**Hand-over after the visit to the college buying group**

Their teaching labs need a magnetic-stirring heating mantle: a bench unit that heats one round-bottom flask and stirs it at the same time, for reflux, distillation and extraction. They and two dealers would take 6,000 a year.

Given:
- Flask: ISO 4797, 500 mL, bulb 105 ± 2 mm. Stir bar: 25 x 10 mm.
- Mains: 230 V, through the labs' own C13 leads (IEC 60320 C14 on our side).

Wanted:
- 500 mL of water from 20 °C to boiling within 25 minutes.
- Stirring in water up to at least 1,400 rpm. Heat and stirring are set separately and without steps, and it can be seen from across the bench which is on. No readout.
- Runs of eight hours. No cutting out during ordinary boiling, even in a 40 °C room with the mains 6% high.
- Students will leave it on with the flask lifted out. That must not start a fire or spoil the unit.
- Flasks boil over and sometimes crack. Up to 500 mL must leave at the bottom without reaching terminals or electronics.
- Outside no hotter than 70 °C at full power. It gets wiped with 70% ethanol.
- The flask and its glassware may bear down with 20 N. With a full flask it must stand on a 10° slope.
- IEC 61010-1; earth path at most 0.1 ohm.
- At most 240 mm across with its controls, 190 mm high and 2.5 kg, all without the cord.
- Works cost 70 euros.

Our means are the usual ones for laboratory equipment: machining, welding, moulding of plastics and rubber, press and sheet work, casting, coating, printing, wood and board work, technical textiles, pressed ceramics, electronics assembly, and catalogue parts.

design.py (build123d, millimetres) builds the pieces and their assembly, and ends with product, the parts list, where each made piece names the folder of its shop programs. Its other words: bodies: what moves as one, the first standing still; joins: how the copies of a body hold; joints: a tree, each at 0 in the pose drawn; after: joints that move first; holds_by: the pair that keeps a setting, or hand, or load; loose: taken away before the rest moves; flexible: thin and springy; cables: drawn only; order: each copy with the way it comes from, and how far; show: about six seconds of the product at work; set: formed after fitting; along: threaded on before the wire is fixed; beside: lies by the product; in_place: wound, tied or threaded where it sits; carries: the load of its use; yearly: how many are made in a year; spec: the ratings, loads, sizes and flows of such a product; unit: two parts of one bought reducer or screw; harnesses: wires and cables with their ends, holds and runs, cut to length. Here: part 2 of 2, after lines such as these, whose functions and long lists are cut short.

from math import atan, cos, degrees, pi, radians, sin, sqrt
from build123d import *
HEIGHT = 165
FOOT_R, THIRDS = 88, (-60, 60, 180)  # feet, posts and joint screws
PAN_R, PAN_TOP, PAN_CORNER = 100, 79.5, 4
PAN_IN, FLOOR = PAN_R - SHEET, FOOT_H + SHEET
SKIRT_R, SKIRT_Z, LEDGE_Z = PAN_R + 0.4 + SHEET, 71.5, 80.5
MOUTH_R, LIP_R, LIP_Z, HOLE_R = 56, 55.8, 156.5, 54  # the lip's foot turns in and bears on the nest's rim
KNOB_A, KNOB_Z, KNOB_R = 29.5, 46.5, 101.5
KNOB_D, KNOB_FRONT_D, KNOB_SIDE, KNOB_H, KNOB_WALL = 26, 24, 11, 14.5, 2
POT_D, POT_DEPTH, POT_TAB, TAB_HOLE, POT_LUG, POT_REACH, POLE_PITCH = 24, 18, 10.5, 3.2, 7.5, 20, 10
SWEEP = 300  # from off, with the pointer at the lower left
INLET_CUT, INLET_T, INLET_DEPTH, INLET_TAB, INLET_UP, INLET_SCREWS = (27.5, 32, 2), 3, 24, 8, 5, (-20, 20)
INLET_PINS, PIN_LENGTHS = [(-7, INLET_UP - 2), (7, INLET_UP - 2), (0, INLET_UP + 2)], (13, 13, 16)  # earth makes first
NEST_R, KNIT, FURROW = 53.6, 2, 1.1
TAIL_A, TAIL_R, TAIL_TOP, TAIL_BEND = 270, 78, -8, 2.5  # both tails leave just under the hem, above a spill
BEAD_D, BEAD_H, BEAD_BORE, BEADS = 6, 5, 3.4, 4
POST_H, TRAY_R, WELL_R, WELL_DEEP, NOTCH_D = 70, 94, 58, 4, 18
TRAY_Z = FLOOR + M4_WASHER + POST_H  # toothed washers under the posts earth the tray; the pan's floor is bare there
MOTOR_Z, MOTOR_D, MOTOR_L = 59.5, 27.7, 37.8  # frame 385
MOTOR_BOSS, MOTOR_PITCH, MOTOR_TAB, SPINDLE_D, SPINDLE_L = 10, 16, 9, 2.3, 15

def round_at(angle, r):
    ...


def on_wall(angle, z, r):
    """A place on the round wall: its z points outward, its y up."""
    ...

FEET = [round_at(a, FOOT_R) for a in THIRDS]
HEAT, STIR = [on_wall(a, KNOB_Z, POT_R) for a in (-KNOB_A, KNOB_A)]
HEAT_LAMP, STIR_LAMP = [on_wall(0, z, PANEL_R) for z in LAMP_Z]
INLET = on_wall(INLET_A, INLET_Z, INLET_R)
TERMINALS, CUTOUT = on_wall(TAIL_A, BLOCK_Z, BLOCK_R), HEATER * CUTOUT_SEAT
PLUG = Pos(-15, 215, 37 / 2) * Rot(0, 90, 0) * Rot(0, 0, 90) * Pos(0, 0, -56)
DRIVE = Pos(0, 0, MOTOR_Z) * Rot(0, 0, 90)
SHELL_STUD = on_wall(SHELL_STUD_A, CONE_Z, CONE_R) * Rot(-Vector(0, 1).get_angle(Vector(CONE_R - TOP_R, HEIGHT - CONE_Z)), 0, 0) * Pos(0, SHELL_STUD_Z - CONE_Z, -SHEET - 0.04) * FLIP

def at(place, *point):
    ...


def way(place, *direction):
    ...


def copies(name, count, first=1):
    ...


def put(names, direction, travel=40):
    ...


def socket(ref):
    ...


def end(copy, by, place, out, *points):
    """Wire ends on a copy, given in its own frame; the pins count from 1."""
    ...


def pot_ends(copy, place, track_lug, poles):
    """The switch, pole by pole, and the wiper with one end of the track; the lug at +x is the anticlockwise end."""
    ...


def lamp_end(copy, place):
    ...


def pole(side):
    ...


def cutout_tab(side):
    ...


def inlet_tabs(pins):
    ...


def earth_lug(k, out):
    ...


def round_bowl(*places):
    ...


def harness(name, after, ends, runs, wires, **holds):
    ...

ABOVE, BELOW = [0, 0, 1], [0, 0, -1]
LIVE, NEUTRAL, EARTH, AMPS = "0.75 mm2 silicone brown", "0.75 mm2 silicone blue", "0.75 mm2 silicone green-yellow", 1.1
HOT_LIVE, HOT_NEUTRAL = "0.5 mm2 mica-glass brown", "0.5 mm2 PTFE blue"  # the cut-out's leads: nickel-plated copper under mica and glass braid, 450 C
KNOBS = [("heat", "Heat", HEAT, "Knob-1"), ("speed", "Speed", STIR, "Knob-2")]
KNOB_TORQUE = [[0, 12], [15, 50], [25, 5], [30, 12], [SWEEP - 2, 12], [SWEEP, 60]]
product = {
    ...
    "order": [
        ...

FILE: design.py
        {"group": "tray", "steps": [
            put("Tray-1", ABOVE), put("Drain tube-1", BELOW), put("Terminal angle-1", ABOVE),
            *[put(copy, way(TERMINALS, *ABOVE)) for copy in ("Terminal block-1", "Block screw-1")]]},
        put("@tray", ABOVE, 80),
        *[put(copies(name, 3), ABOVE) for name in ("Tray washer", "Tray screw")],
        put("Insulating bowl-1", ABOVE, 60),
        put("Thermal cut-out-1", way(CUTOUT, 0, 1, 0)),
        {"group": "nest", "steps": [
            put("Nest-1", ABOVE), {"put": ["Heating element-1"], "in_place": "wound"}, *[put(copies("Lead bead", 2, 2 * k + 1), BELOW) for k in reversed(range(BEADS))]]},
        put("@nest", ABOVE, 70),  # the tails' bared ends enter the terminal block, whose screws face outward
        {"group": "top", "steps": [put("Shell-1", ABOVE), *[put(f"{name}-3", way(SHELL_STUD, 0, 0, 1), 20) for name in ("Earth stud", "Earth washer", "Earth nut")]]},
        put("@top", ABOVE, 100),
        *[put(f"Joint screw-{k + 1}", way(on_wall(a, 0, 0), 0, 0, 1)) for k, a in enumerate(THIRDS)],
        *[put(knob, way(place, 0, 0, 1)) for _, _, place, knob in KNOBS],
        put("Cord connector-1", way(INLET, 0, 0, 1)),
        put(["Mains plug-1", "Stir bar-1"], ABOVE),
    ],
    "harnesses": [
        harness("Mains", "Board screw-8", {"inlet": inlet_tabs(INLET_PINS[:2]), "board": socket("J1")},
                [["inlet", 76, [6, 42, 46], [-14, 48, 52], [-30, 53, 57], "board"]],
                [["L", "inlet.1", "board.1", LIVE, AMPS], ["N", "inlet.2", "board.3", NEUTRAL, AMPS]]),
        harness("Earth", "Nut-4", {"inlet": inlet_tabs(INLET_PINS[2:]), "pan": earth_lug(0, (-1, 0, 0))},
                [["inlet", 80, [22, 36, 46], [42, 28, 24], "pan"]], [["PE", "inlet.1", "pan.1", EARTH]]),
        harness("Shell earth", "Foot screw-3", {"pan": earth_lug(1, (0, -1, 0)), "shell": {**earth_lug(2, (-1, 0, 0)), "after": "Earth stud-3"}},
                [["pan", 66, "post"], {"via": ["post", 215, *round_bowl((72, 78), (76, 96), (90, 128), (106, 128), (120, 94), (138, 93), (150, 106)), "shell"], "cover": "sleeve"}],
                [["PE", "pan.1", "shell.1", EARTH]],
                post={"tie": "Post-2", "at": [FEET[1][0], FEET[1][1] + 5.3, 62], "along": ABOVE}),
        harness("Heat knob", "Board screw-8", {"board": socket("J3"), "lamp": lamp_end("Heat lamp bezel-1", HEAT_LAMP),
                                               **pot_ends("Heat potentiometer-1", HEAT, -POT_LUG, (POLE_PITCH / 2, -POLE_PITCH / 2))},
                [["board", 42, "fork"], ["fork", 32, "switch"], ["fork", 48, "track"], ["fork", 72, [-14, -54, 60], "lamp"]],
                [["L", "board.1", "switch.2", "0.5 mm2 silicone brown", AMPS], ["L_ON", "board.3", "switch.1", "0.5 mm2 silicone black", AMPS],
                 ["N", "board.2", "switch.4", "0.5 mm2 silicone blue", AMPS], ["N_ON", "board.5", "switch.3", "0.5 mm2 silicone grey", AMPS],
                 ["L_ON", "switch.1", "track.1", "0.5 mm2 silicone black", 0.05], ["WIPER", "board.4", "track.2", "0.5 mm2 silicone white", 0.05],
                 ["L_ON", "track.1", "lamp.1", "0.25 mm2 silicone black", 0.01], ["N_ON", "switch.3", "lamp.2", "0.25 mm2 silicone grey", 0.01]],
                fork={"at": [-42, -40, 54], "along": [0.6, -0.8, 0]}),
        harness("Speed knob", "Board screw-8", {"board": socket("J5"), **pot_ends("Speed potentiometer-1", STIR, POT_LUG, [0])},
                [["board", 70, [-28, -38, 44], "floor", 46, "fork"], ["fork", 24, "switch"], ["fork", 52, "track"]],
                [["+9V", "board.1", "switch.1", "AWG26 red", 0.25], ["STIR_ON", "board.2", "switch.2", "AWG26 orange", 0.25],
                 ["ADJUST", "board.3", "track.2", "AWG26 yellow", 0.01], ["GND", "board.4", "track.1", "AWG26 black", 0.01]],
                floor={"by": "tape", "on": "Pan-1", "at": [0, -46, FLOOR + 1.5], "along": [1, 0, 0]}, fork={"at": [29, -47, 42], "along": [0.3, -0.3, 0.9]}),
        harness("Stirring lamp", "Board screw-8", {"board": socket("J6"), "lamp": lamp_end("Stirring lamp bezel-1", STIR_LAMP)},
                [["board", 95, [-32, -25, 51], [-10, -46, 44], "lamp"]],
                [["STIR_ON", "board.1", "lamp.1", "AWG26 red", 0.02], ["GND", "board.2", "lamp.2", "AWG26 black", 0.02]]),
        harness("Motor", "Set screw-1", {"board": {**socket("J7"), "after": "Nut-4"}, "motor": end("Motor-1", "solder", DRIVE, (0, 1, 0), *[(x, 1.4, -MOTOR_L - 4) for x in (-MOTOR_TAB, MOTOR_TAB)])},
                [["board", 60, [-24, -10, 46], [-19, -2, 36], "motor"]],
                [["MOTOR", "board.1", "motor.1", "AWG24 red", 0.25], ["GND", "board.2", "motor.2", "AWG24 black", 0.25]]),
        harness("Heater", "Board screw-8", {"board": socket("J2"), "cutout": {**cutout_tab(-1), "after": "@nest"}, "block": {**pole(1), "after": "@nest"}},
                [{"via": ["board", 66, [-80, -8, 55], "notch"], "cover": "sleeve"}, ["notch", 29, "block"],
                 ["notch", 108, *round_bowl((264, 102), (245, 110), (230, 118)), "cutout"]],
                [["HEATER", "board.1", "cutout.1", HOT_LIVE, AMPS], ["N_ON", "board.2", "block.1", HOT_NEUTRAL, AMPS]],
                notch={"at": [*round_at(TAIL_A, TRAY_R - 5), TRAY_Z - 4.5], "along": ABOVE}),
        harness("Cut-out link", "@nest", {"cutout": cutout_tab(1), "block": pole(-1)},
                [["cutout", 85, *round_bowl((238, 120), (248, 98), (258, 92)), "block"]], [["ELEMENT", "cutout.1", "block.1", HOT_LIVE, AMPS]]),
        {"name": "Cord", "ends": {"unit": {"on": "Inlet-1", "drawn": "Cord connector-1", "by": "C13", "at": at(INLET, 0, INLET_UP, 52), "out": way(INLET, *ABOVE)},
                                  "wall": {"on": "Mains plug-1", "by": "mould", "at": at(PLUG, 0, 0, 56), "out": way(PLUG, *ABOVE)}},
         "runs": [["unit", 145, [58, 185, 30], [30, 213, 18], "wall"]],
         "cables": [{"kind": "3x0.75 mains cable", "d": 6.5, "from": "unit", "to": "wall", "amps": AMPS}]},
    ],
    "show": [
        {"move": {"speed": 30, "heat": 30}, "seconds": 0.7}, {"light": True, "seconds": 0.5},
        {"move": {"speed": 200, "heat": 240, "stir": 720}, "seconds": 1.8}, {"move": {"stir": 3600}, "seconds": 3, "steady": True},
    ],
    "beside": ["Stir bar-1", "Mains plug-1"],
    "carries": [{"on": ["Nest-1"], "newtons": 20}],  # a full flask with its condenser
    "spec": {
        "size": [2 * SKIRT_R, None, HEIGHT], "grams": 2000, "volts": 230, "watts": 260, "rpm": 1600, "hot": {"Heating element-1": 540},
        "wetted": ["Stir bar-1"], "meets": ["water", "ethanol"],
        "acts": [
            {"act": "lift", "mate": "bench", "grip": "Pan-1", "at": [PAN_R, 0, KNOB_Z], "by": ["weight"], "curve": [[0, 0], [1, 20], [50, 20]], "source": "worked"},
            {"act": "plug the cord in", "joint": "cord", "from": 20, "to": 0, "grip": "Cord connector-1", "at": at(INLET, 0, INLET_UP, 20), "hold": "Pan-1",
             "by": ["contact springs of the bought connector"], "curve": [[20, 0.5], [16, 1], [11, 30], [2, 25], [0, 40]], "source": "worked"},
            {"act": "seat the flask", "mate": "round-bottom flask 500 ml", "grip": "Nest-1", "at": [0, 0, LIP_Z - NEST_R], "hold": "Pan-1",
             "by": ["weight of the flask"], "curve": [[0, -6], [HEIGHT - LIP_Z + NEST_R - 1, -6], [HEIGHT - LIP_Z + NEST_R, 0]], "source": "worked"},
            *[{"act": f"turn {name} on and up", "joint": name, "from": 0, "to": SWEEP, "grip": knob, "at": at(place, KNOB_D / 2 - 0.5, 0, 9), "hold": "Pan-1",
               "by": ["switch cam of the bought potentiometer", "grease"], "curve": KNOB_TORQUE, "source": "worked"} for name, _, place, knob in KNOBS[::-1]],
            *[{"act": f"turn {name} off", "joint": name, "from": SWEEP, "to": 0, "grip": knob, "at": at(place, KNOB_D / 2 - 0.5, 0, 9), "hold": "Pan-1",
               "by": ["switch cam of the bought potentiometer", "grease"], "curve": [[SWEEP, 12], [30, 12], [15, 45], [5, 5], [0, 60]], "source": "worked"} for name, _, place, knob in KNOBS],
        ],
    },
}
